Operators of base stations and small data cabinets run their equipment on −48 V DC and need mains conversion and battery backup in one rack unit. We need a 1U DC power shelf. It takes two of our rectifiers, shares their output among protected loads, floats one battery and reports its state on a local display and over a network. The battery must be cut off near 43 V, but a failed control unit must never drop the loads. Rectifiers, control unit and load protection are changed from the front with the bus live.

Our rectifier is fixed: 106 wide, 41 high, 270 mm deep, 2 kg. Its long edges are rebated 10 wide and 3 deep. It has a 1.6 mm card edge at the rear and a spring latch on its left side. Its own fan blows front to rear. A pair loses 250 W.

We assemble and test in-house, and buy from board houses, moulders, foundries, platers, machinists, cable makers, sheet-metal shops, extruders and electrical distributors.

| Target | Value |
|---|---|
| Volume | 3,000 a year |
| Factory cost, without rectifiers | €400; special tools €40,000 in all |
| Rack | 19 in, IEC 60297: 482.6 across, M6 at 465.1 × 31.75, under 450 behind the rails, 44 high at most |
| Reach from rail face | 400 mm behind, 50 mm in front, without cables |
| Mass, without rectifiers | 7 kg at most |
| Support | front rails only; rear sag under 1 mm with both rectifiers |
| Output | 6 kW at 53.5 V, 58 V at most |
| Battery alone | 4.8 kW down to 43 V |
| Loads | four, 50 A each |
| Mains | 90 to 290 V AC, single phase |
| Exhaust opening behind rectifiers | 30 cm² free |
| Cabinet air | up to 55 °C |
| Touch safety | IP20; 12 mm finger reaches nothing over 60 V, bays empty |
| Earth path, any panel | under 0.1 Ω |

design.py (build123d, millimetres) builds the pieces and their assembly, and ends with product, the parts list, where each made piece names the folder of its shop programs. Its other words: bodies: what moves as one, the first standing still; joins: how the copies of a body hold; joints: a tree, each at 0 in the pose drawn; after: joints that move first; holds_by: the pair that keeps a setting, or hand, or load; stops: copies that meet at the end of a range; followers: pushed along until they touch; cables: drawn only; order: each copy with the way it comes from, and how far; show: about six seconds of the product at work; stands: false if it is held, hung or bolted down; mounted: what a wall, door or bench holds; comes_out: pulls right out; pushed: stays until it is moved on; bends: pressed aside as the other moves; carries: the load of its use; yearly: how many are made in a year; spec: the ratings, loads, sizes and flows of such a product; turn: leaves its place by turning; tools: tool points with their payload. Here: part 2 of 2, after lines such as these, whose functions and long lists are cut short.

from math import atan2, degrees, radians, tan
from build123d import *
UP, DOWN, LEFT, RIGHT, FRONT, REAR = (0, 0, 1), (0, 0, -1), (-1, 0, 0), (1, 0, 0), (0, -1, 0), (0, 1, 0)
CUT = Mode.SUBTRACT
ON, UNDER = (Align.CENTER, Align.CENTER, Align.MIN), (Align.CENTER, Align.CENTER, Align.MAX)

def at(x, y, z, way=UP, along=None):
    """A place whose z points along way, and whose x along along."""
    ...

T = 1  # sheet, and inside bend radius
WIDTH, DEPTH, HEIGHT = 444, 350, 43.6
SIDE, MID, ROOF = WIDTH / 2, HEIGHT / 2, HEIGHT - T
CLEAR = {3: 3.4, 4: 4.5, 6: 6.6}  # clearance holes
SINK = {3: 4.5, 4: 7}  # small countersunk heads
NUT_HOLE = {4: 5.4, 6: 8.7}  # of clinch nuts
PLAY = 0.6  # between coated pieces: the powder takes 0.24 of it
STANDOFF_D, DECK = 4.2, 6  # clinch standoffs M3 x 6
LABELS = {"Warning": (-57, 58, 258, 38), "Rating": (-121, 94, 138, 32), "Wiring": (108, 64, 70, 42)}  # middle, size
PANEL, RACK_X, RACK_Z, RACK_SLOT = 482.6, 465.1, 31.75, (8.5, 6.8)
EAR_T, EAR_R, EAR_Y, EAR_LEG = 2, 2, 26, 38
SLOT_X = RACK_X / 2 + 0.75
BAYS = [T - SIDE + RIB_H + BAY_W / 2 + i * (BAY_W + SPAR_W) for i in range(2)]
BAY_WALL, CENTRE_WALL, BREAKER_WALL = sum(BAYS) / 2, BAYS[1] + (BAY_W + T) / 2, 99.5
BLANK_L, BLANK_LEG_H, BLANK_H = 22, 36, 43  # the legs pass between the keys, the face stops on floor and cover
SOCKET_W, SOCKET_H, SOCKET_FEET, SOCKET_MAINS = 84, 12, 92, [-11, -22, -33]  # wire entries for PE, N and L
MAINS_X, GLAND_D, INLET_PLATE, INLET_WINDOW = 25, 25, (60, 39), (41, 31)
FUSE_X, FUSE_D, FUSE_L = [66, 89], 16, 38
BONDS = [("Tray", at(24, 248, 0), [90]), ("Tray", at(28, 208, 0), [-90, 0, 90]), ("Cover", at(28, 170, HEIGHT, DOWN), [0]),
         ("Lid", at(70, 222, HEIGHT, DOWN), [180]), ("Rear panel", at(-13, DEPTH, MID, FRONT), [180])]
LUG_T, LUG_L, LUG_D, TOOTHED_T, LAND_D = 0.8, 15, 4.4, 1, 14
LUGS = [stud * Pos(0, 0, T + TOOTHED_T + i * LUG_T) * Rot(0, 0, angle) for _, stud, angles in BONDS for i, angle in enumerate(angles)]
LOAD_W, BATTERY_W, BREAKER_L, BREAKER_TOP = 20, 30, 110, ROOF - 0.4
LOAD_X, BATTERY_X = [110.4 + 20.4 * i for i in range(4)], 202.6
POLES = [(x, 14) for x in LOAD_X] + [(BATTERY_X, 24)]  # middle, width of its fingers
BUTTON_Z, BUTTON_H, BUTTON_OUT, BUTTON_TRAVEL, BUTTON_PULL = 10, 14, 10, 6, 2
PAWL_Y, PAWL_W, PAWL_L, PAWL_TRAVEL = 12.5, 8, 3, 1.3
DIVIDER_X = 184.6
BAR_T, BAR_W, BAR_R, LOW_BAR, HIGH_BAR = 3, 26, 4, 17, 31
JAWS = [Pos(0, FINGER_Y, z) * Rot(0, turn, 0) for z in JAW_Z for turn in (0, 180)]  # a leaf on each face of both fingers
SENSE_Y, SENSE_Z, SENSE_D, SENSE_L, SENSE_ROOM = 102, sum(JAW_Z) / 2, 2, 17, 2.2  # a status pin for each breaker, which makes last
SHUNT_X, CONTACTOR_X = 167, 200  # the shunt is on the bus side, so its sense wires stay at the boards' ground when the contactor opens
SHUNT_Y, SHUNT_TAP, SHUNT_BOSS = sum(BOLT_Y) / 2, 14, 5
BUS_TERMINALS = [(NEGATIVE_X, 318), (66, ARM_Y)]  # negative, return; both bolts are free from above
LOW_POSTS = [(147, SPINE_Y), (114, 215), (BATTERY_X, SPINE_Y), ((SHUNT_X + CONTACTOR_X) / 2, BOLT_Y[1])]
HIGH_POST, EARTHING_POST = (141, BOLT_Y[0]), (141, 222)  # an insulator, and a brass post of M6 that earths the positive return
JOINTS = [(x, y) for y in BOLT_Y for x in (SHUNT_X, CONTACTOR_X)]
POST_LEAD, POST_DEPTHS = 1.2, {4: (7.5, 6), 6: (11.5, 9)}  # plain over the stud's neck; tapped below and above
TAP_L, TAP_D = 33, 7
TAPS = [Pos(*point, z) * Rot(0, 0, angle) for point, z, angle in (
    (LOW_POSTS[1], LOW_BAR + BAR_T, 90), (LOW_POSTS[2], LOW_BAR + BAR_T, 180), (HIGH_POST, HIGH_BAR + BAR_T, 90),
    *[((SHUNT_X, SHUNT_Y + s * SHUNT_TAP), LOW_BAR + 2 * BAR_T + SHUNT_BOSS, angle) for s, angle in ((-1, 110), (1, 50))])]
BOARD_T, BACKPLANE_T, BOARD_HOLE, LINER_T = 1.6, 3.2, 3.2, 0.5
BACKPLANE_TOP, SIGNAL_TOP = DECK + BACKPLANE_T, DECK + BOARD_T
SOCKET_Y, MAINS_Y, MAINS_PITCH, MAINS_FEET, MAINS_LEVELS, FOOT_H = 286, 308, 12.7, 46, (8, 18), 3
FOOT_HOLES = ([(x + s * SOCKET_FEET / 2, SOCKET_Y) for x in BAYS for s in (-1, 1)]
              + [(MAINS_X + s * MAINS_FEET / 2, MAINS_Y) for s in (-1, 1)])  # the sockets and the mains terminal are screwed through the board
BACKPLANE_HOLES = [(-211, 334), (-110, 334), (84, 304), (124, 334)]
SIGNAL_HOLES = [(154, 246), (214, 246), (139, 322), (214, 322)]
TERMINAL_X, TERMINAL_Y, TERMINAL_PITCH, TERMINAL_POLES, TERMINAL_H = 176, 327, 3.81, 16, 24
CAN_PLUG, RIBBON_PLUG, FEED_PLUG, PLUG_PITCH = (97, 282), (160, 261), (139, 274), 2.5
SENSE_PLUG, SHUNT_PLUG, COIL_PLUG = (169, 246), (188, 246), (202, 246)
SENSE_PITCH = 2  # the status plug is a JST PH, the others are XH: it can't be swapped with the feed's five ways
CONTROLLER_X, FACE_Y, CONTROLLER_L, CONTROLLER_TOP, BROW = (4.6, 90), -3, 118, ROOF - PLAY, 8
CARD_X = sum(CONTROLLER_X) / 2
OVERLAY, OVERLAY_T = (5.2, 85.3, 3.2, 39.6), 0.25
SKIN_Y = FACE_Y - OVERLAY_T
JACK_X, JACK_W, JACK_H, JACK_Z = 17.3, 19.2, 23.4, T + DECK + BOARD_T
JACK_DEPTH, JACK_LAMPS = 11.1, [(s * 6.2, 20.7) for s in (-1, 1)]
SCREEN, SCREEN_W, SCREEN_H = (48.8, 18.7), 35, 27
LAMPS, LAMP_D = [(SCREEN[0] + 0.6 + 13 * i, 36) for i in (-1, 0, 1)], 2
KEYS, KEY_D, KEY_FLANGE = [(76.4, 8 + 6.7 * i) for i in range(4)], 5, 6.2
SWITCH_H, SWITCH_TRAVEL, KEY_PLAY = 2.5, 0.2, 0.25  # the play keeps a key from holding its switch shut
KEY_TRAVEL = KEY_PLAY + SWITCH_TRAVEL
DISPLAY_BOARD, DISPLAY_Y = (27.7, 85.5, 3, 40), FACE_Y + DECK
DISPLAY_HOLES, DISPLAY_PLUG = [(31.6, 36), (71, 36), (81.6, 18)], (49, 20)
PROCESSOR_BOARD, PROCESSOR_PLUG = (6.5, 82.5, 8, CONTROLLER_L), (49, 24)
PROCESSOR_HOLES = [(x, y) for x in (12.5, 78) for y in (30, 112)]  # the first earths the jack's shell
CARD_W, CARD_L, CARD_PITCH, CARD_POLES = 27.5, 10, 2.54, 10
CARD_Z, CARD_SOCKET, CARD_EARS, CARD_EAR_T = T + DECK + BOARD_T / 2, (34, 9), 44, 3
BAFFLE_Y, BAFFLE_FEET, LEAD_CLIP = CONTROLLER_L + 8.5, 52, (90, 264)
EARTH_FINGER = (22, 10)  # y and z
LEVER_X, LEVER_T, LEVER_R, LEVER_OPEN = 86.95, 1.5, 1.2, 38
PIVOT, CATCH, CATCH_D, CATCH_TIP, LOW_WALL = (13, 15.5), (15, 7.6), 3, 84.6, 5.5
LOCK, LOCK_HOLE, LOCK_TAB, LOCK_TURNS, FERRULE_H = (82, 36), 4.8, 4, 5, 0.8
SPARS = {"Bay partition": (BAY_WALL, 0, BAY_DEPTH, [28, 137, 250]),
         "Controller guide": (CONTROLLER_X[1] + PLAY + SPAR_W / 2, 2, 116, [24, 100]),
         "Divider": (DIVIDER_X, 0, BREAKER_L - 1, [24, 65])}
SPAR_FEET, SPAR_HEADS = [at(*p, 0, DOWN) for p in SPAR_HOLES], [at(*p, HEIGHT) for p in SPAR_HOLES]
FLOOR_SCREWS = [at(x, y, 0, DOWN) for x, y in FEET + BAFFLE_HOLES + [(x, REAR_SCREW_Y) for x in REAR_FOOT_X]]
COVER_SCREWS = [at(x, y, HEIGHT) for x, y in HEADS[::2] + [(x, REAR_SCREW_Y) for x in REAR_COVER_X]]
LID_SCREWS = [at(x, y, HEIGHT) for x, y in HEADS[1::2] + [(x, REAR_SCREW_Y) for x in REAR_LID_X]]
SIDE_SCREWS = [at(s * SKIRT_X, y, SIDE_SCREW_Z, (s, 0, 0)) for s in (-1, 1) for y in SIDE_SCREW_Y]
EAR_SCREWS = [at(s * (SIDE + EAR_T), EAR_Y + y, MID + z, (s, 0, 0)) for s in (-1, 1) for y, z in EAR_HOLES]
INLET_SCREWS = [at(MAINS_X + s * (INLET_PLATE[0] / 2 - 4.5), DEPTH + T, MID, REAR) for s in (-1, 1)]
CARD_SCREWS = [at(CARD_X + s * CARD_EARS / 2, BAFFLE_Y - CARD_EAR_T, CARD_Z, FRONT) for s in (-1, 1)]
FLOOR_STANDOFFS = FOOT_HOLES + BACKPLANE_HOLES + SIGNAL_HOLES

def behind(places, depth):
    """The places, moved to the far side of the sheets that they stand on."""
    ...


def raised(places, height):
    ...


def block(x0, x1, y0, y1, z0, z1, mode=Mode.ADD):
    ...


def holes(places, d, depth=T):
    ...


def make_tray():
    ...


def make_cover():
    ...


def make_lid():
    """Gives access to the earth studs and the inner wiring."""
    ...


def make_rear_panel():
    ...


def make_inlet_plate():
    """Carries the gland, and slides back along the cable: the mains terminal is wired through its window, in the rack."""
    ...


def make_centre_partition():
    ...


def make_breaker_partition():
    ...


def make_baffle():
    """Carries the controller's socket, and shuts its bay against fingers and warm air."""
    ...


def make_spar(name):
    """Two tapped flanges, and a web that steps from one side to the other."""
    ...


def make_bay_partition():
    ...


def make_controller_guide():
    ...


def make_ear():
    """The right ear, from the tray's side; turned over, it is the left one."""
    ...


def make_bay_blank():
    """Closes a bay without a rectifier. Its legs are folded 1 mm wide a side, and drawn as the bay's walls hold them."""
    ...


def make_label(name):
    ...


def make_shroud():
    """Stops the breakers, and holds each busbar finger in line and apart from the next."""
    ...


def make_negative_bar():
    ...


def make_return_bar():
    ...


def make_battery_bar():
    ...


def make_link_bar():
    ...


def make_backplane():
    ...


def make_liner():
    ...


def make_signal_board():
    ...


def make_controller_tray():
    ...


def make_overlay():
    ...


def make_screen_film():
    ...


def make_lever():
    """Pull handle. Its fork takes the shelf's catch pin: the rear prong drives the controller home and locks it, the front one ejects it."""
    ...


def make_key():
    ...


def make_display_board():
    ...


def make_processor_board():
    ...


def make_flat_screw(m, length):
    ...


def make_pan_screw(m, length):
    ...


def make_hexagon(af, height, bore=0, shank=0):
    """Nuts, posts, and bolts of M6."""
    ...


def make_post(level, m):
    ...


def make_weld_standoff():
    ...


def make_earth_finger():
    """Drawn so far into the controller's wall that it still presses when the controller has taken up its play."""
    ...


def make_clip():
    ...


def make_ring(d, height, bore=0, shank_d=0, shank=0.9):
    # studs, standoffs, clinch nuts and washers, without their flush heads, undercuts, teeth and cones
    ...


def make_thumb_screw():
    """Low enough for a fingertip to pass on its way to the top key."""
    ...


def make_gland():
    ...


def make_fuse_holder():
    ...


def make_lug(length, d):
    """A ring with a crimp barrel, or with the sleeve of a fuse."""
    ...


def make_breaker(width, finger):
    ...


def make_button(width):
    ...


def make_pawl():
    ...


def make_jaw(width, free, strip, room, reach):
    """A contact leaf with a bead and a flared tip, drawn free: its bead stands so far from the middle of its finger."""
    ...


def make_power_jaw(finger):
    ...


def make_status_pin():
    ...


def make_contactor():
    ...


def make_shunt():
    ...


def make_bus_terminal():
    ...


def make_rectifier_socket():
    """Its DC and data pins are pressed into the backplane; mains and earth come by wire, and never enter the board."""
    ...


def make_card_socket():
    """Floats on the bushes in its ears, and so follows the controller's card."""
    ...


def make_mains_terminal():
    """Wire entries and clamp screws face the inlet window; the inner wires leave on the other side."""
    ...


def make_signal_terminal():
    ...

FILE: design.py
def make_jack():
    """RJ45 to IEC 60603-7, latch up, over a USB type A socket."""
    with BuildPart() as jack:
        block(-JACK_W / 2, JACK_W / 2, 0, 27, 0, JACK_H)
        block(-5.95, 5.95, 0, JACK_DEPTH, 12, 18.8, CUT)
        block(-3.15, 3.15, 0, JACK_DEPTH, 18.8, 20.4, CUT)
        block(-2.03, 2.03, 0, JACK_DEPTH, 20.4, 22, CUT)
        block(-3.15, 3.15, 2.4, JACK_DEPTH, 20.4, 22, CUT)  # behind the catch
        block(-6.25, 6.25, 0, 9, 2, 7.1, CUT)
        block(-5.5, 5.5, 0.6, 9, 4.7, 6.5)  # USB tongue
        block(-6.25, 6.25, 0, 1, 8.8, 9.8, CUT)
        with Locations(*[(x, 0.5, z) for x, z in JACK_LAMPS]):
            Box(3, 1, 2.2, mode=CUT)
    return jack.part

def make_display():
    with BuildPart() as display:
        Box(SCREEN_W + 4.6, SCREEN_H + 2, DECK - T - PLAY, align=ON)
        Box(SCREEN_W, SCREEN_H, DECK + OVERLAY_T, align=ON)
    return display.part


def make_lamp():
    with BuildPart() as lamp:
        Box(3, 3, 2, align=ON)
        Cylinder(LAMP_D / 2, DECK + 0.8, align=ON)
        fillet(lamp.edges().sort_by(Axis.Z)[-1], 0.7)
    return lamp.part


def make_switch():
    with BuildPart() as switch:
        Box(4.2, 3.2, SWITCH_H - 0.8, align=ON)
        holes([(0, 0, SWITCH_H - 0.8)], 2.1, 0.5 + SWITCH_TRAVEL)
    return switch.part


def on_face(points, y):
    return [at(x, y, z, FRONT) for x, z in points]


def on_level(points, z):
    return [Pos(x, y, z) for x, y in points]


def copies(piece, places):
    return [place * piece for place in places]


if __name__ == "__main__":
    board_screw, standoff = make_pan_screw(3, 6), make_ring(STANDOFF_D, DECK, 3)
    washer, ear, pawl, indicator = make_ring(14, 1.5, 6.4), make_ear(), make_pawl(), make_ring(3.4, 2.4)
    lens, lock_y, status_jaw = Box(3, 1, 2.2), SKIN_Y - LEVER_T, make_jaw(4, SENSE_D / 2 - 0.5, 0.2, SENSE_ROOM, 6.5)
    bolt_seats = on_level(JOINTS, LOW_BAR + 2 * BAR_T) + on_level([EARTHING_POST], HIGH_BAR + BAR_T)
    terminal_seats, bond_studs = on_level(BUS_TERMINALS, LOW_BAR + BAR_T), [stud for _, stud, _ in BONDS]
    jack_at, pivot_at = Pos(JACK_X, SKIN_Y - 0.2, JACK_Z), at(CONTROLLER_X[1], *PIVOT, LEFT)
    assembly = Compound(children=[
        Pos() * make_tray(),  # Tray-1
        Pos() * make_cover(),  # Cover-1
        Pos() * make_lid(),  # Lid-1
        Pos() * make_rear_panel(),  # Rear panel-1
        Pos() * make_inlet_plate(),  # Inlet plate-1
        *copies(make_ring(6, 0.5, 3.2), INLET_SCREWS),  # Inlet washer
        *copies(board_screw, raised(INLET_SCREWS, 0.5)),  # Inlet screw
        Pos(BAY_WALL, 0, 0) * make_bay_partition(),  # Bay partition-1
        Pos(CENTRE_WALL, 0, 0) * make_centre_partition(),  # Centre partition-1
        Pos(CENTRE_WALL + T / 2, *EARTH_FINGER) * make_earth_finger(),  # Earth finger-1
        Pos(BREAKER_WALL, 0, 0) * make_breaker_partition(),  # Breaker partition-1
        Pos() * make_baffle(),  # Baffle-1
        Pos(SPARS["Controller guide"][0], 0, 0) * make_controller_guide(),  # Controller guide-1
        at(CATCH_TIP, *CATCH, RIGHT) * make_ring(CATCH_D, 12),  # Catch pin-1
        Pos(DIVIDER_X, 0, 0) * make_spar("Divider"),  # Divider-1
        Pos(-SIDE, EAR_Y, MID) * Rot(0, 180, 0) * ear,  # Ear-1
        Pos(SIDE, EAR_Y, MID) * ear,  # Ear-2
        *copies(make_bay_blank(), on_level([(x, 0) for x in BAYS], MID)),  # Bay blank
        *copies(make_flat_screw(3, 4), FLOOR_SCREWS + COVER_SCREWS + LID_SCREWS + SIDE_SCREWS),  # Case screw
        *copies(make_flat_screw(3, 6), SPAR_FEET + SPAR_HEADS),  # Spar screw
        *copies(make_flat_screw(4, 5), EAR_SCREWS),  # Ear screw

        *copies(make_ring(7.9, 2, 4, NUT_HOLE[4]), behind(EAR_SCREWS, EAR_T + T)),  # Ear nut
        at(-SLOT_X, EAR_Y + EAR_T, MID, FRONT) * make_ring(6, 12),  # Earth stud-1
        at(-SLOT_X, EAR_Y, MID, FRONT) * washer,  # Earth washer-1
        at(-SLOT_X, EAR_Y - 1.5, MID, FRONT) * make_hexagon(10, 5.2, 6),  # Earth nut-1
        Pos(*LABELS["Warning"][:2], HEIGHT) * make_label("Warning"),  # Warning label-1
        Pos(*LABELS["Rating"][:2], HEIGHT) * make_label("Rating"),  # Rating label-1
        Pos(*LABELS["Wiring"][:2], HEIGHT) * make_label("Wiring"),  # Wiring label-1
        *copies(standoff, on_level(FLOOR_STANDOFFS, 0) + on_level(PROCESSOR_HOLES, T)),  # Standoff
        *copies(board_screw, on_level(BACKPLANE_HOLES, BACKPLANE_TOP) + on_level(SIGNAL_HOLES, SIGNAL_TOP) + on_level(PROCESSOR_HOLES, JACK_Z)),  # Board screw
        Pos(0, 0, T) * make_liner(),  # Liner-1
        Pos(0, 0, DECK) * make_backplane(),  # Backplane-1
        *copies(make_rectifier_socket(), [Pos(x, SOCKET_Y, BACKPLANE_TOP) for x in BAYS]),  # Rectifier socket
        *copies(make_bus_terminal(), on_level(BUS_TERMINALS, BACKPLANE_TOP)),  # Bus terminal
        Pos(MAINS_X, MAINS_Y, BACKPLANE_TOP) * make_mains_terminal(),  # Mains terminal-1
        *copies(make_pan_screw(3, 10), on_level(FOOT_HOLES, BACKPLANE_TOP + FOOT_H)),  # Foot screw
        at(MAINS_X, DEPTH + T, MID, REAR) * make_gland(),  # Gland-1
        at(MAINS_X, DEPTH, MID, FRONT) * make_hexagon(30, 5, GLAND_D),  # Gland nut-1
        *copies(make_fuse_holder(), [at(x, DEPTH, MID, REAR) for x in FUSE_X]),  # Fuse holder
        *copies(make_hexagon(19, 3, FUSE_D), on_face([(x, MID) for x in FUSE_X], DEPTH - T)),  # Fuse nut
        *copies(make_ring(4, 10), bond_studs),  # Bonding stud
        *copies(make_ring(8, TOOTHED_T, 4.3), raised(bond_studs, T)),  # Toothed washer

        *copies(make_lug(LUG_L, LUG_D), LUGS),  # Earth lug
        *copies(make_hexagon(7, 3.2, 4), [stud * Pos(0, 0, T + TOOTHED_T + len(lugs) * LUG_T) for _, stud, lugs in BONDS]),  # Bonding nut
        Pos(0, 0, DECK) * make_signal_board(),  # Signal board-1
        Pos(TERMINAL_X, TERMINAL_Y, SIGNAL_TOP) * make_signal_terminal(),  # Signal terminal-1
        Pos() * make_card_socket(),  # Card socket-1
        *copies(board_screw, CARD_SCREWS),  # Socket screw
        Pos(*LEAD_CLIP, T) * make_clip(),  # Lead clip-1
        *copies(make_ring(4, 8), on_level(LOW_POSTS + [HIGH_POST], 0)),  # Stud
        Pos(*EARTHING_POST, 0) * make_ring(6, 12),  # Post stud-1
        *copies(make_post(LOW_BAR, 4), on_level(LOW_POSTS, T)),  # Low insulator
        Pos(*HIGH_POST, T) * make_post(HIGH_BAR, 4),  # High insulator-1
        Pos(*EARTHING_POST, T) * make_post(HIGH_BAR, 6),  # Earthing post-1
        Pos(0, BREAKER_L, 0) * make_shroud(),  # Shroud-1
        *copies(make_status_pin(), [at(x, SENSE_Y, SENSE_Z, REAR) for x, _ in POLES]),  # Status pin
        Pos(0, 0, LOW_BAR) * make_negative_bar(),  # Negative bar-1
        Pos(0, 0, LOW_BAR) * make_battery_bar(),  # Battery bar-1
        Pos(0, 0, LOW_BAR) * make_link_bar(),  # Link bar-1
        Pos(0, 0, HIGH_BAR) * make_return_bar(),  # Return bar-1
        *copies(make_lug(TAP_L, TAP_D), TAPS),  # Tap fuse
        *copies(make_pan_screw(4, 8), raised(TAPS, LUG_T) + on_level(LOW_POSTS[::3], LOW_BAR + BAR_T)),  # Bar screw
        *copies(make_ring(11, 4, 6, NUT_HOLE[6]), [at(*p, LOW_BAR, DOWN) for p in JOINTS]),  # Bar nut
        Pos(CONTACTOR_X, SHUNT_Y, LOW_BAR + BAR_T) * make_contactor(),  # Contactor-1
        Pos(SHUNT_X, SHUNT_Y, LOW_BAR + BAR_T) * make_shunt(),  # Shunt-1
        *copies(washer, bolt_seats + terminal_seats),  # Disc washer
        *copies(make_hexagon(10, 4, shank=12), raised(bolt_seats, 1.5)),  # Bar bolt
        *copies(make_hexagon(10, 4, shank=10), raised(terminal_seats, 1.5)),  # Terminal bolt
        *copies(make_breaker(LOAD_W, POLES[0][1]), [Pos(x, 0, 0) for x in LOAD_X]),  # Load breaker
        *copies(make_button(LOAD_W), [Pos(x, 0, BUTTON_Z) for x in LOAD_X]),  # Load button
        *copies(indicator, [at(x, 3 - BUTTON_OUT, BUTTON_Z, FRONT) for x in LOAD_X]),  # Load indicator
        *copies(pawl, [Pos(x, PAWL_Y, BREAKER_TOP) for x in LOAD_X]),  # Load pawl
        *copies(make_power_jaw(POLES[0][1]), [Pos(x, 0, 0) * jaw for x in LOAD_X for jaw in JAWS]),  # Load jaw
        *copies(status_jaw, [Pos(x, SENSE_Y, SENSE_Z) for x in LOAD_X]),  # Load status jaw
        Pos(BATTERY_X, 0, 0) * make_breaker(BATTERY_W, POLES[4][1]),  # Battery breaker-1
        Pos(BATTERY_X, 0, BUTTON_Z) * make_button(BATTERY_W),  # Battery button-1
        at(BATTERY_X, 3 - BUTTON_OUT, BUTTON_Z, FRONT) * indicator,  # Battery indicator-1
        Pos(BATTERY_X, PAWL_Y, BREAKER_TOP) * pawl,  # Battery pawl-1
        *copies(make_power_jaw(POLES[4][1]), [Pos(BATTERY_X, 0, 0) * jaw for jaw in JAWS]),  # Battery jaw
        Pos(BATTERY_X, SENSE_Y, SENSE_Z) * status_jaw,  # Battery status jaw-1
        Pos() * make_controller_tray(),  # Controller tray-1
        at(0, FACE_Y, 0, FRONT) * make_overlay(),  # Overlay-1
        *copies(make_screen_film(), on_face([SCREEN], SKIN_Y)),  # Screen film
        *copies(make_weld_standoff(), [at(x, FACE_Y + T, z, REAR) for x, z in DISPLAY_HOLES]),  # Weld standoff
        at(0, DISPLAY_Y + BOARD_T, 0, FRONT) * make_display_board(),  # Display board-1
        *copies(make_pan_screw(3, 5), [at(x, DISPLAY_Y + BOARD_T, z, REAR) for x, z in DISPLAY_HOLES]),  # Display screw
        *copies(make_display(), on_face([SCREEN], DISPLAY_Y)),  # Display
        *copies(make_lamp(), on_face(LAMPS, DISPLAY_Y)),  # Status LED
        *copies(make_switch(), on_face(KEYS, DISPLAY_Y)),  # Switch
        *copies(make_ring(2, 1.3), on_face(KEYS, DISPLAY_Y - SWITCH_H + 1.3)),  # Switch plunger
        *copies(make_key(), on_face(KEYS, FACE_Y + T)),  # Key
        Pos(0, 0, T + DECK) * make_processor_board(),  # Processor board-1
        jack_at * make_jack(),  # Network jack-1
        jack_at * Pos(JACK_LAMPS[0][0], 0.5, JACK_LAMPS[0][1]) * lens,  # Traffic lens-1
        jack_at * Pos(JACK_LAMPS[1][0], 0.5, JACK_LAMPS[1][1]) * lens,  # Link lens-1
        pivot_at * make_ring(STANDOFF_D, 4, 3),  # Pivot-1
        pivot_at * Pos(0, 0, 4) * make_pan_screw(3, 3),  # Pivot screw-1
        Pos(LEVER_X, 0, 0) * make_lever(),  # Lever-1
        *copies(make_ring(7, FERRULE_H, CLEAR[3], LOCK_HOLE + 0.08, 1.4), on_face([LOCK], lock_y)),  # Screw ferrule
        *copies(make_thumb_screw(), on_face([LOCK], lock_y - FERRULE_H)),  # Thumb screw
    ])


def named(piece, last, first=1):
    return [f"{piece}-{i}" for i in range(first, last + 1)]


def put(what, way, travel=60):
    return {"put": what.split(", ") if isinstance(what, str) else what, "from": way, "travel": travel}


def bond(n, lugs, way):
    """Steps that build up an earthing stud."""
    return [put([copy], way, 15) for copy in (f"Toothed washer-{n}", *(f"Earth lug-{i}" for i in lugs), f"Bonding nut-{n}")]


def made(folder, material, finish):
    return {"folder": folder, "material": material, "finish": finish}


def bought(name, finish, material, grams, **more):
    return {"bought": name, "finish": finish, "material": material, "grams": grams, **more}


def thread(d, pitch, start, end, male=False, y=0):
    return {"male": male, "d": d, "pitch": pitch, "from": [0, y, start], "to": [0, y, end]}


def post_threads(level, m, pitch):
    foot, head = POST_DEPTHS[m]
    return [thread(m, pitch, POST_LEAD, foot), thread(m, pitch, level - T, level - T - head)]


def breaker_pieces(kind, amps, grams):
    name = f"plug-in hydraulic-magnetic circuit breaker 80 V DC {amps} A with status contact"
    return {f"{kind} breaker": bought(name, "#2c2d35 plastic", "PA6-GF30 V0", grams, inside="black plastic"),
            f"{kind} button": bought(name, "#3a3d42 plastic", "PA6-GF30 V0", 4),
            f"{kind} indicator": bought(name, "#12a866 plastic", "PC V0", 0.1),
            f"{kind} pawl": bought(name, "#55585e plastic", "PA6-GF30 V0", 0.2),
            f"{kind} jaw": bought(name, "silver", "phosphor bronze", grams / 100, flexible=True),
            f"{kind} status jaw": bought(name, "silver", "phosphor bronze", 0.07, flexible=True)}


def slide(name, on, axis, travel, point, start=0, **more):
    return {"name": name, "type": "slide", "on": on, "moves": name, "at": point, "axis": axis, "range": [start, travel], **more}


def wire(d, colour, *points, body="shelf"):
    return {"d": d, "finish": f"{colour} plastic", "through": [[body, point, way] for point, way in points]}


def barrel(lug, length=LUG_L, d=LUG_D, way=1):
    """Where a wire leaves a lug, or enters it."""
    end = Plane(lug * Pos(length, 0, d / 2))
    return list(end.origin), list(end.x_dir * way)


def tap(n):
    return barrel(TAPS[n], TAP_L, TAP_D)


def pin(plug, across=0, along=0, pitch=PLUG_PITCH):
    """Where a wire enters a plug of the signal board, in pitches from its middle."""
    return [plug[0] + across * pitch, plug[1] + along * pitch, SIGNAL_TOP], DOWN


def mains_pole(pole, level):
    return [MAINS_X + (pole - 1) * MAINS_PITCH, MAINS_Y - 10, BACKPLANE_TOP + MAINS_LEVELS[level]], FRONT


def to_socket(bay, pole):
    """A mains wire's own lane behind the sockets, below the rectifiers' exhaust."""
    x, y, z = BAYS[bay] + SOCKET_MAINS[pole], SOCKET_Y + 20 + 4.5 * (pole + 3 * (1 - bay)), BACKPLANE_TOP + SOCKET_H / 2
    return ([-42, y, z], LEFT), ([x + 13, y, z], LEFT), ([x, SOCKET_Y + 7, z], FRONT)


BREAKERS = [("Load", i) for i in range(1, 5)] + [("Battery", 1)]
UNITS = [{part: f"{kind} {part}-{i}" for part in ("breaker", "button", "indicator", "pawl", "status jaw")}
         | {f"jaw {k}": f"{kind} jaw-{4 * (i - 1) + k}" for k in range(1, 5)} for kind, i in BREAKERS]
DISPLAY_PARTS = ["Display-1", *named("Status LED", 3), *named("Switch", 4)]
JACK_PARTS = ["Network jack-1", "Traffic lens-1", "Link lens-1"]
PROCESSOR_STANDOFFS, PROCESSOR_SCREWS = named("Standoff", 18, 15), named("Board screw", 12, 9)
FLOOR_HARDWARE = [*named("Standoff", 14), *named("Stud", 5), "Post stud-1", *named("Bonding stud", 2)]
BLACK, STEEL, EARTH_GREEN = "#1e1e24 paint", "galvanised steel DX51D", "#9ab820"
JACK_NAME = "RJ45 jack with magnetics and two LEDs over a USB A socket"
SWITCH_NAME, SCREW_NAME = "tact switch 4.2 x 3.2 x 2.5, 1.6 N, 12 V 50 mA", "captive low-profile thumb screw M3"
UNLOCKED = {"thumb screw": 360 * LOCK_TURNS}

product = {
    "name": "1U -48 V DC power shelf",
    "yearly": 3000,
    "pieces": {
        **{name: made(name.lower().replace(" ", "_"), STEEL, BLACK) for name in
           ("Tray", "Cover", "Lid", "Rear panel", "Inlet plate", "Centre partition", "Breaker partition", "Baffle")},
        "Ear": made("ear", "galvanised steel S350GD", BLACK),
        "Bay blank": made("bay_blank", STEEL, "zinc steel"),  # uncoated, so that its legs earth it
        **{f"{name} bar": made(f"{name.lower()}_bar", "copper", "tin") for name in ("Negative", "Return", "Battery", "Link")},
        **{name: made(name.lower().replace(" ", "_"), "FR4", "green") for name in
           ("Backplane", "Signal board", "Processor board", "Display board")},
        **{name: made(name.lower().replace(" ", "_"), "aluminium 6063-T6", BLACK) for name in SPARS},
        "Shroud": made("shroud", "PBT-GF30 V0", "black plastic"),
        "Liner": made("liner", "PC V0", "black plastic"),
        "Warning label": made("warning_label", "PET", "#f2d40c plastic"),
        "Rating label": made("rating_label", "PET", "#c9cbd8 plastic"),
        "Wiring label": made("wiring_label", "PET", "#dfe0ee plastic"),
        "Controller tray": made("controller_tray", STEEL, "#4a556c paint"),
        "Overlay": made("overlay", "PET", "#465168 plastic"),
        "Screen film": made("screen_film", "PET", "#0a68b4 plastic"),
        "Lever": made("lever", "mild steel S235", "#3a3d42 paint"),
        "Key": made("key", "PC-ABS V0", "#c4cce4 plastic"),
        **{name: bought(f"small-head countersunk screw M{m}x{length}", "zinc steel", "steel", grams,
                        threads=[thread(m, pitch, (m - SINK[m]) / 2, -length, True)])
           for name, m, pitch, length, grams in (("Case screw", 3, 0.5, 4, 0.25), ("Spar screw", 3, 0.5, 6, 0.35), ("Ear screw", 4, 0.7, 5, 0.6))},
        **{name: {"bought": size} for name, size in {
            "Earth stud": "STUD M6x12", "Ear nut": "CLINCH M4", "Earth nut": "ISO4032 M6", "Standoff": "STANDOFF M3x6",
            "Board screw": "ISO7045 M3x6", "Socket screw": "ISO7045 M3x6", "Inlet screw": "ISO7045 M3x6", "Foot screw": "ISO7045 M3x10",
            "Display screw": "ISO7045 M3x5", "Bonding stud": "STUD M4x10", "Bonding nut": "ISO4032 M4", "Stud": "STUD M4x8",
            "Post stud": "STUD M6x12", "Bar screw": "ISO7045 M4x8", "Bar nut": "CLINCH M6", "Bar bolt": "ISO4017 M6x12",
            "Terminal bolt": "ISO4017 M6x10", "Pivot": "STANDOFF M3x4", "Catch pin": "ISO2338 3x12"}.items()},
        "Pivot screw": {"bought": "ISO7045 M3x3"},  # threadlocker keeps it tight on the pivot
        "Weld standoff": bought("tapped weld stud ISO 13918 IT M3 x 5", "copper", "steel", 0.5, threads=[thread(3, 0.5, DECK - T, 1)]),
        "Toothed washer": bought("toothed lock washer DIN 6798 A 4.3", "zinc steel", "spring steel", 0.2),
        "Inlet washer": bought("toothed lock washer DIN 6798 A 3.2", "zinc steel", "spring steel", 0.1),
        **dict.fromkeys(("Earth washer", "Disc washer"), bought("conical washer DIN 6796 M6", "zinc steel", "spring steel", 1.4)),
        "Lead clip": bought("self-adhesive cable clip for 5 mm", "white plastic", "PA6 V0", 0.5),
        "Earth lug": bought("crimp ring terminal M4, 4 to 6 mm2", "tin", "copper", 1.5),
        "Earth finger": bought("stick-on EMI contact finger 8 x 24, conductive adhesive", "tin", "phosphor bronze", 0.4, flexible=True),
        "Tap fuse": bought("sleeved in-line fuse 2 A 125 V DC on a ring terminal M4", "black plastic", "PA6 V0", 3),
        "Status pin": bought("barbed press-in terminal pin 2 x 17", "tin", "brass", 0.5),
        "Gland": bought("cable gland M25 with cord clamp and membrane seal", "black plastic", "PA6 V0", 18, threads=[thread(GLAND_D, 1.5, 0, -8, True)]),
        "Gland nut": bought("gland locknut M25", "black plastic", "PA6 V0", 3, threads=[thread(GLAND_D, 1.5, 0, 5)]),
        "Fuse holder": bought("touch-safe panel fuse holder M16 with ceramic fuse 6.3 x 32, 500 V 25 A", "black plastic", "PBT-GF30 V0", 16,
                              threads=[thread(FUSE_D, 1, 0, -9, True)]),
        "Fuse nut": bought("panel nut M16 x 1", "black plastic", "PA6 V0", 0.5, threads=[thread(FUSE_D, 1, 0, 3)]),
        **{f"{name} insulator": bought(f"standoff insulator M4 x {level - T} with brass inserts, 600 V", "#a02a20 plastic", "bakelite", level / 2,
                                       threads=post_threads(level, 4, 0.7)) for name, level in (("Low", LOW_BAR), ("High", HIGH_BAR))},
        "Earthing post": bought(f"tinned hexagon standoff M6 x {HIGH_BAR - T}", "tin", "brass", 38, threads=post_threads(HIGH_BAR, 6, 1)),
        "Rectifier socket": bought("shrouded card-edge power socket, 300 V 25 A and 60 V 75 A, earth first, press-fit, contacts float 0.5",
                                   "black plastic", "PBT-GF30 V0", 32),
        "Bus terminal": bought("press-fit power terminal M6, 180 A", "tin", "brass", 11, threads=[thread(6, 1, LOW_BAR - BACKPLANE_TOP, 0.6)]),
        "Mains terminal": bought("shrouded feed-through terminal block PE N L, 400 V 76 A", "#3c8c50 plastic", "PA6 V0", 45),
        "Signal terminal": bought("two-level push-in terminal block, 2 x 16 at 3.81", "#8d9199 plastic", "PA6 V0", 35),
        "Card socket": bought("card-edge socket 2 x 10 at 2.54 with lead and floating bushes, float 0.5", "black plastic", "PBT-GF30 V0", 8),
        "Contactor": bought("magnetically latching DC contactor 150 A, set and reset coils 48 V 8 W, with copper leads",
                            "#d8d8d0 plastic", "PBT-GF30 V0", 150),
        "Shunt": bought("current shunt 150 A 25 mV", "copper", "copper", 42,
                        threads=[thread(4, 0.7, BAR_T + SHUNT_BOSS, 0, y=s * SHUNT_TAP) for s in (-1, 1)]),
        **breaker_pieces("Load", 63, 110),
        **breaker_pieces("Battery", 125, 180),
        "Display": bought("LCD module 1.5 in, 160 x 128, 3.3 V 0.1 W", "#0a68b4 plastic", "glass", 8),

        "Status LED": bought("LED 2 mm tower, 2 V 5 mA", "white plastic", "PC", 0.1),
        "Switch": bought(SWITCH_NAME, "black plastic", "PA6", 0.1),
        "Switch plunger": bought(SWITCH_NAME, "black plastic", "PA6", 0.02),
        "Network jack": bought(JACK_NAME, "nickel", "brass", 12, inside="black plastic"),
        "Traffic lens": bought(JACK_NAME, "#c8c030 plastic", "PC", 0.02),
        "Link lens": bought(JACK_NAME, "#58a880 plastic", "PC", 0.02),
        "Screw ferrule": bought(SCREW_NAME, "nickel", "steel", 0.3),
        "Thumb screw": bought(SCREW_NAME, "nickel", "steel", 1.1,
                              threads=[thread(3, 0.5, -FERRULE_H - LEVER_T, -FERRULE_H - LEVER_T - LOCK_TURNS / 2, True)]),
    },
    "bodies": {
        "shelf": ["Tray-1"],
        "controller": ["Controller tray-1", "Overlay-1", "Screen film-1", "Display board-1", "Processor board-1", "Pivot-1", "Pivot screw-1",
                       *DISPLAY_PARTS, *JACK_PARTS, *PROCESSOR_STANDOFFS, *PROCESSOR_SCREWS, *named("Weld standoff", 3), *named("Display screw", 3)],
        "lever": ["Lever-1", "Screw ferrule-1"],
        "thumb screw": ["Thumb screw-1"],
        **{f"blank {n}": [f"Bay blank-{n}"] for n in (1, 2)},
        **{f"key {i}": [f"Key-{i}"] for i in range(1, 5)},
        **{f"switch {i}": [f"Switch plunger-{i}"] for i in range(1, 5)},
        **{f"breaker {n}": [copy for part, copy in unit.items() if part == "breaker" or "jaw" in part] for n, unit in enumerate(UNITS, 1)},
        **{f"button {n}": [unit["button"], unit["indicator"]] for n, unit in enumerate(UNITS, 1)},
        **{f"pawl {n}": [unit["pawl"]] for n, unit in enumerate(UNITS, 1)},
    },
    "joins": [
        # each press in sheet or bar is a clinch: the metal flows into an undercut of the fastener
        *[[part, "Tray-1", "press"] for part in FLOOR_HARDWARE + named("Ear nut", 8)],
        *[[f"Bonding stud-{n}", f"{piece}-1", "press"] for n, (piece, _, _) in enumerate(BONDS[2:], 3)],
        *[[part, "Controller tray-1", "press"] for part in (*PROCESSOR_STANDOFFS, "Pivot-1")],
        *[[nut, f"{bar} bar-1", "press"] for nut, bar in zip(named("Bar nut", 4), ("Negative", "Battery", "Link", "Link"))],
        ["Earth stud-1", "Ear-1", "press"], ["Screw ferrule-1", "Lever-1", "press"], ["Catch pin-1", "Controller guide-1", "press"],
        *[[part, "Shroud-1", "press"] for part in named("Status pin", 5)],
        *[[part, "Backplane-1", "press"] for part in named("Bus terminal", 2)],
        *[[part, "Controller tray-1", "weld"] for part in named("Weld standoff", 3)],
        *[[f"{name} label-1", "Cover-1", "glue"] for name in LABELS],
        ["Liner-1", "Tray-1", "glue"], ["Lead clip-1", "Tray-1", "glue"], ["Earth finger-1", "Centre partition-1", "glue"],
        ["Overlay-1", "Controller tray-1", "glue"], ["Screen film-1", "Display-1", "glue"],  # the film only clings, and peels off
        *[[part, "Display board-1", "solder"] for part in DISPLAY_PARTS],  # the display's tail is soldered, its back taped
        ["Signal terminal-1", "Signal board-1", "solder"], ["Network jack-1", "Processor board-1", "solder"],
    ],

    "joints": [
        slide("controller", "shelf", FRONT, CONTROLLER_L + CARD_L + 2, [CARD_X, 0, MID], comes_out=True, after={**UNLOCKED, "lever": LEVER_OPEN}),
        {"name": "lever", "type": "hinge", "on": "controller", "moves": "lever", "at": [LEVER_X, *PIVOT], "axis": RIGHT,
         "range": [0, LEVER_OPEN], "after": UNLOCKED, "holds_by": ["Lever-1", "Overlay-1"]},  # clamped shut by the thumb screw, else free
        {"name": "thumb screw", "type": "screw", "on": "lever", "moves": "thumb screw", "at": [LOCK[0], SKIN_Y, LOCK[1]], "axis": FRONT,
         "pitch": 0.5, "range": [0, 360 * LOCK_TURNS], "comes_out": True},  # runs in the face's collar, and stays captive in its ferrule
        *[slide(f"key {i}", "controller", REAR, KEY_TRAVEL, [x, FACE_Y, z]) for i, (x, z) in enumerate(KEYS, 1)],
        *[slide(f"switch {i}", "controller", REAR, SWITCH_TRAVEL, [x, DISPLAY_Y, z]) for i, (x, z) in enumerate(KEYS, 1)],
        # a blank's sprung legs hold it between the walls of its bay
        *[slide(f"blank {n}", "shelf", FRONT, BLANK_L + 2, [x, 0, MID], comes_out=True,
                holds_by=[f"Bay blank-{n}", "Bay partition-1"]) for n, x in enumerate(BAYS, 1)],
        # inside a breaker a toggle holds the button in and a spring the pawl up; pulling the button past off draws the pawl down
        *[joint for n, ((x, _), unit) in enumerate(zip(POLES, UNITS), 1) for joint in (
            slide(f"breaker {n}", "shelf", FRONT, BREAKER_L + 2, [x, 0, MID], comes_out=True,
                  after={f"button {n}": -BUTTON_PULL, f"pawl {n}": PAWL_TRAVEL}),
            slide(f"button {n}", f"breaker {n}", REAR, BUTTON_TRAVEL, [x, 0, BUTTON_Z], -BUTTON_PULL, holds_by=[unit["button"], unit["breaker"]]),
            slide(f"pawl {n}", f"breaker {n}", DOWN, PAWL_TRAVEL, [x, PAWL_Y, ROOF], holds_by=[unit["pawl"], unit["breaker"]],
                  after={f"button {n}": -BUTTON_PULL}))],
    ],
    "stops": [
        {"joint": "controller", "at": 0, "between": ["Controller tray-1", "Tray-1"]},
        *[{"joint": f"blank {n}", "at": 0, "between": [f"Bay blank-{n}", "Tray-1"]} for n in (1, 2)],
        {"joint": "lever", "at": 0, "between": ["Lever-1", "Overlay-1"]},
        {"joint": "lever", "at": LEVER_OPEN, "between": ["Lever-1", "Controller tray-1"]},
        *[{"joint": f"key {i}", "at": 0, "between": [f"Key-{i}", "Controller tray-1"]} for i in range(1, 5)],
        *[{"joint": f"switch {i}", "at": SWITCH_TRAVEL, "between": [f"Switch plunger-{i}", f"Switch-{i}"]} for i in range(1, 5)],
        *[{"joint": f"breaker {n}", "at": 0, "between": [unit["breaker"], "Shroud-1"]} for n, unit in enumerate(UNITS, 1)],
    ],
    "followers": [{"joint": "controller", "between": ["Lever-1", "Catch pin-1"], "pushed": True},
                  *[{"joint": f"switch {i}", "between": [f"Switch plunger-{i}", f"Key-{i}"], "toward": -1} for i in range(1, 5)]],
    "bends": [[unit[f"jaw {k}"], bar if k < 3 else "Return bar-1"]
              for unit, bar in ((UNITS[1], "Negative bar-1"), (UNITS[4], "Battery bar-1")) for k in range(1, 5)],
    "cables": [  # their plugs and ferrules are left out
        # mains earth, 6 mm2, to its own stud; then the bonds of cover, lid and rear panel, 4 mm2, with slack to lift them
        wire(4.4, EARTH_GREEN, mains_pole(0, 1), ([18, 276, 16], (0.3, -1, -1)), barrel(LUGS[0], way=-1)),
        wire(4, EARTH_GREEN, barrel(LUGS[1]), ([42, 158, 14], (1, -1, 0)), ([78, 160, 26], (0.3, 1, 1)), barrel(LUGS[4], way=-1)),
        wire(4, EARTH_GREEN, barrel(LUGS[2]), ([76, 194, 16], FRONT), ([36, 196, 30], (-1, 1, 0)), barrel(LUGS[5], way=-1)),
        wire(4, EARTH_GREEN, barrel(LUGS[3]), ([36, 246, 30], REAR), ([2, 276, 39], (-1, 1, 0)), ([-40, 326, 32], (-0.5, 1, -0.4)), barrel(LUGS[6], way=-1)),
        # earth and neutral to each bay, and live through that bay's fuse, 4 mm2, double insulated
        *[wire(4, colour, mains_pole(pole, pole * (1 - bay)), ([4 * pole, 290 - 8 * pole, 25 - 4.5 * bay + 9 * pole], (-1, 0.5, 0.2)), *to_socket(bay, pole))
          for bay in (0, 1) for pole, colour in enumerate((EARTH_GREEN, "blue"))],
        *[wire(4, "brown", mains_pole(2, bay), ([47, 288, 27 + 7 * bay], (1, 0, 0.5)), ([x - 10, 306, 35 + 3 * bay], (1, 1, 0)),
               ([x, DEPTH - FUSE_L + 5, MID + FUSE_D / 2 - 1], DOWN)) for bay, x in enumerate(FUSE_X)],
        *[wire(4, "brown", ([x, DEPTH - FUSE_L + 15, MID + FUSE_D / 2 - 1], UP), ([x - 14, 327 - 5 * bay, 38], LEFT), ([0, 322 - 5 * bay, 37], LEFT),
               *to_socket(bay, 2)) for bay, x in enumerate(FUSE_X)],
        # the rectifiers' data pair, the controller's lead, and the fused feeds from bus, battery and return
        wire(2.4, "grey", ([*CAN_PLUG, BACKPLANE_TOP], UP), ([CAN_PLUG[0], 274, 21], FRONT), ([112, 270, 12], RIGHT), ([127, 270, 12], RIGHT),
             ([134, 277, 20], (1, 1, 0)), pin(FEED_PLUG, along=1.5)),
        wire(5, "grey", ([CARD_X, CONTROLLER_L + 18.5, CARD_Z], REAR), ([56, 190, 4], REAR), ([64, 240, 4], REAR), ([*LEAD_CLIP, T + 4.2], RIGHT),
             ([122, 262, 9], RIGHT), ([150, 258, 20], RIGHT), pin(RIBBON_PLUG)),
        wire(1.6, "blue", tap(0), ([132, 264, 26], (1, 1, 0)), pin(FEED_PLUG, along=-2)),
        wire(1.6, "violet", tap(1), ([155, 152, 27], REAR), ([153, 236, 26], REAR), ([146, 266, 26], (-1, 1, 0)), pin(FEED_PLUG, along=-1)),
        wire(1.6, "red", tap(2), ([152, 216, 38], REAR), ([154, 262, 30], (0, 1, -0.5)), ([146, 273, 25], LEFT), pin(FEED_PLUG)),
        # shunt, contactor coils and breaker status
        wire(1.6, "orange", tap(3), ([170, 238, 34], (1, 0.5, 0)), pin(SHUNT_PLUG, -0.5)),
        wire(1.6, "white", tap(4), pin(SHUNT_PLUG, 0.5)),
        *[wire(1.6, colour, ([CONTACTOR_X + 12 + 2 * s, SHUNT_Y + 16, 30], REAR), ([CONTACTOR_X + 10 + 2 * s, 236, 29], REAR), pin(COIL_PLUG, s))
          for s, colour in ((-1, "red"), (0, "blue"), (1, "black"))],
        *[wire(1.2, "yellow", ([x, SENSE_Y + SENSE_L, SENSE_Z], REAR), ([(x + 153) / 2, 123.5 + 2 * abs(i - 2), SENSE_Z], (153 - x, 8, 0)),
               *[([150.4 + 1.3 * i, y, 24], REAR) for y in (146, 228)], pin(SENSE_PLUG, i - 2, pitch=SENSE_PITCH)) for i, (x, _) in enumerate(POLES)],
        *[wire(2.4, colour, ([DISPLAY_PLUG[0] + s, DISPLAY_Y + BOARD_T, DISPLAY_PLUG[1]], REAR), ([PROCESSOR_PLUG[0] + s, PROCESSOR_PLUG[1], JACK_Z], DOWN),
               body="controller") for s, colour in ((-5, "red"), (0, "grey"), (5, "black"))],  # the display's 16 ways in three bundles
    ],
    "order": [
        put("Tray-1", UP), put(FLOOR_HARDWARE, DOWN, 15),
        put(named("Ear nut", 4), RIGHT, 15), put(named("Ear nut", 8, 5), LEFT, 15), put("Liner-1, Lead clip-1", UP),
        *bond(1, [1], UP), *bond(2, [2, 3, 4], UP),
        {"group": "backplane", "steps": [put("Backplane-1", UP), put(named("Bus terminal", 2) + named("Rectifier socket", 2), UP)]},
        {"group": "signal board", "steps": [put("Signal board-1", UP), put("Signal terminal-1", UP)]},
        put("@backplane", UP), put("@signal board", UP), put("Mains terminal-1", UP), put(named("Board screw", 8) + named("Foot screw", 6), UP),
        {"group": "shroud", "steps": [put("Shroud-1", UP), put(named("Status pin", 5), FRONT)]},
        put(named("Low insulator", 4), UP), put("@shroud", UP),
        {"group": "negative bar", "steps": [put("Negative bar-1", UP), put("Bar nut-1", DOWN)]},
        {"group": "battery bar", "steps": [put("Battery bar-1", UP), put("Bar nut-2", DOWN)]},
        {"group": "link bar", "steps": [put("Link bar-1", UP), put("Bar nut-3, Bar nut-4", DOWN)]},
        {"put": ["@negative bar"], "path": [[0, 25, 0], [0, 0, 60]]}, {"put": ["@battery bar"], "path": [[0, 25, 0], [0, 0, 60]]},
        put("@link bar", UP), put("Tap fuse-1, Tap fuse-2", UP), put("Bar screw-1, Bar screw-2, Bar screw-6, Bar screw-7", UP),
        put("Contactor-1, Shunt-1", UP), put(named("Disc washer", 4), UP), put(named("Bar bolt", 4), UP),
        put("High insulator-1, Earthing post-1", UP), {"put": ["Return bar-1"], "path": [[0, 25, 0], [0, 0, 60]]},
        put(named("Disc washer", 7, 5) + named("Tap fuse", 5, 3), UP), put(["Bar bolt-5", *named("Terminal bolt", 2), *named("Bar screw", 5, 3)], UP),
        {"group": "centre partition", "steps": [put("Centre partition-1", UP), put("Earth finger-1", RIGHT)]},
        {"group": "baffle", "steps": [put("Baffle-1", UP), put("Card socket-1", FRONT), put(named("Socket screw", 2), FRONT)]},
        put("@centre partition", UP), put("@baffle", UP), put("Bay partition-1, Divider-1", UP),
        {"group": "rear panel", "steps": [put("Rear panel-1", UP), put(["Bonding stud-5", *named("Fuse holder", 2)], REAR),
                                          put(named("Fuse nut", 2), FRONT), *bond(5, [7], FRONT)]},
        {"group": "inlet", "steps": [put("Inlet plate-1", UP), put("Gland-1", REAR), put("Gland nut-1", FRONT)]},
        put("@rear panel", REAR), put("@inlet", REAR), put(named("Inlet washer", 2), REAR), put(named("Inlet screw", 2), REAR),
        {"group": "display board", "steps": [put("Display board-1", UP), put(DISPLAY_PARTS + named("Switch plunger", 4), FRONT)]},
        {"group": "processor board", "steps": [put("Processor board-1", UP), put(JACK_PARTS, UP)]},
        {"group": "controller", "steps": [
            put("Controller tray-1", UP), put(named("Weld standoff", 3), REAR, 150), put(PROCESSOR_STANDOFFS, DOWN, 15),
            put("Pivot-1", RIGHT, 15), put("Overlay-1", FRONT),
            {"put": ["Lever-1"], "path": [[1.8, -8.5, 0], [0, 0, 4], [10.6, -50, 0]],  # in through its slot aslant, then over the pivot
             "turn": {"at": [LEVER_X + LEVER_T / 2, FACE_Y + T / 2, 0], "axis": UP, "angle": 12}},
            put("Screw ferrule-1, Thumb screw-1", FRONT),  # clinched into the lever's tab before the lever goes in
            {"put": named("Key", 4), "path": [[0, 14, 0], [0, 0, 60]]}, {"put": ["@display board"], "path": [[0, 14, 0], [0, 0, 60]]},
            put(named("Display screw", 3), REAR, 150), put("Pivot screw-1", LEFT, 100),
            {"put": ["@processor board"], "path": [[0, 3, 0], [0, 0, 3], [0, 12, 0], [0, 0, 60]]}, put(PROCESSOR_SCREWS, UP), put("Screen film-1", FRONT)]},
        {"group": "guide", "steps": [put("Controller guide-1", UP), put("Catch pin-1", LEFT)]},
        put("@controller", FRONT, 135), {"put": ["@guide"], "path": [[3.6, 0, 0], [0, 10, 0], [0, 0, 60]]}, put("Breaker partition-1", UP),
        put(named("Spar screw", 7) + named("Case screw", 10), DOWN, 15),
        *[put(list(unit.values()), FRONT, 130) for unit in UNITS],
        {"group": "cover", "steps": [put("Cover-1", UP), put("Bonding stud-3", UP), *bond(3, [5], DOWN)]},
        {"group": "lid", "steps": [put("Lid-1", UP), put("Bonding stud-4", UP), *bond(4, [6], DOWN)]},
        put("@cover", UP), put("@lid", UP), put(named("Case screw", 21, 11) + named("Spar screw", 14, 8), UP, 15),
        put(named("Case screw", 24, 22), LEFT, 15), put(named("Case screw", 27, 25), RIGHT, 15),
        {"group": "earthed ear", "steps": [put("Ear-1", UP), put("Earth stud-1", REAR), put("Earth washer-1", FRONT), put("Earth nut-1", FRONT)]},
        put("@earthed ear", LEFT), put("Ear-2", RIGHT), put(named("Ear screw", 4), LEFT, 15), put(named("Ear screw", 8, 5), RIGHT, 15),
        put(named("Bay blank", 2), FRONT),
        put([f"{name} label-1" for name in LABELS], UP),
    ],
    "show": [
        {"move": {"button 2": -BUTTON_PULL, "pawl 2": PAWL_TRAVEL, **UNLOCKED}, "seconds": 0.6},
        {"move": {"lever": LEVER_OPEN}, "seconds": 0.6},
        {"move": {"controller": 90, "breaker 2": 70}, "seconds": 1.1},
        {"move": {"controller": 8, "breaker 2": 0}, "seconds": 1.1},
        {"move": {"lever": 0, "button 2": 0, "pawl 2": 0}, "seconds": 0.6},
        {"move": {"thumb screw": 0, **{f"button {n}": BUTTON_TRAVEL for n in range(1, 6)}}, "seconds": 0.7},
        {"light": True, "seconds": 0.8},
        {"move": {"key 1": KEY_TRAVEL}, "seconds": 0.2}, {"move": {"key 1": 0}, "seconds": 0.2},
    ],
    "stands": False,
    "mounted": ["Ear-1", "Ear-2"],
    "carries": [{"on": ["Tray-1"], "newtons": 40}],  # two rectifiers
    "spec": {
        "size": [PANEL, None, HEIGHT], "grams": 5900, "volts": 230, "watts": 6000, "ip": 20,
        "mates": [["Ear-1", "rack 19 1U"], ["Network jack-1", "RJ45 jack"]],
        "swap": {"pull": FRONT, "grip": "Thumb screw-1", "release": "lever", "tools": False, "undo": ["Thumb screw-1"]},  # the controller
        "air": {"in": FRONT, "watts": 250, "rise": 15},  # blown by the rectifiers, which are sold apart
        "live": dict.fromkeys(("Backplane-1", "Negative bar-1", "Battery bar-1", "Link bar-1"), 58),  # mains runs in wires and shrouded parts only
        "amps": {f"{name} bar-1": 125 for name in ("Negative", "Return", "Battery", "Link")},
    },
}
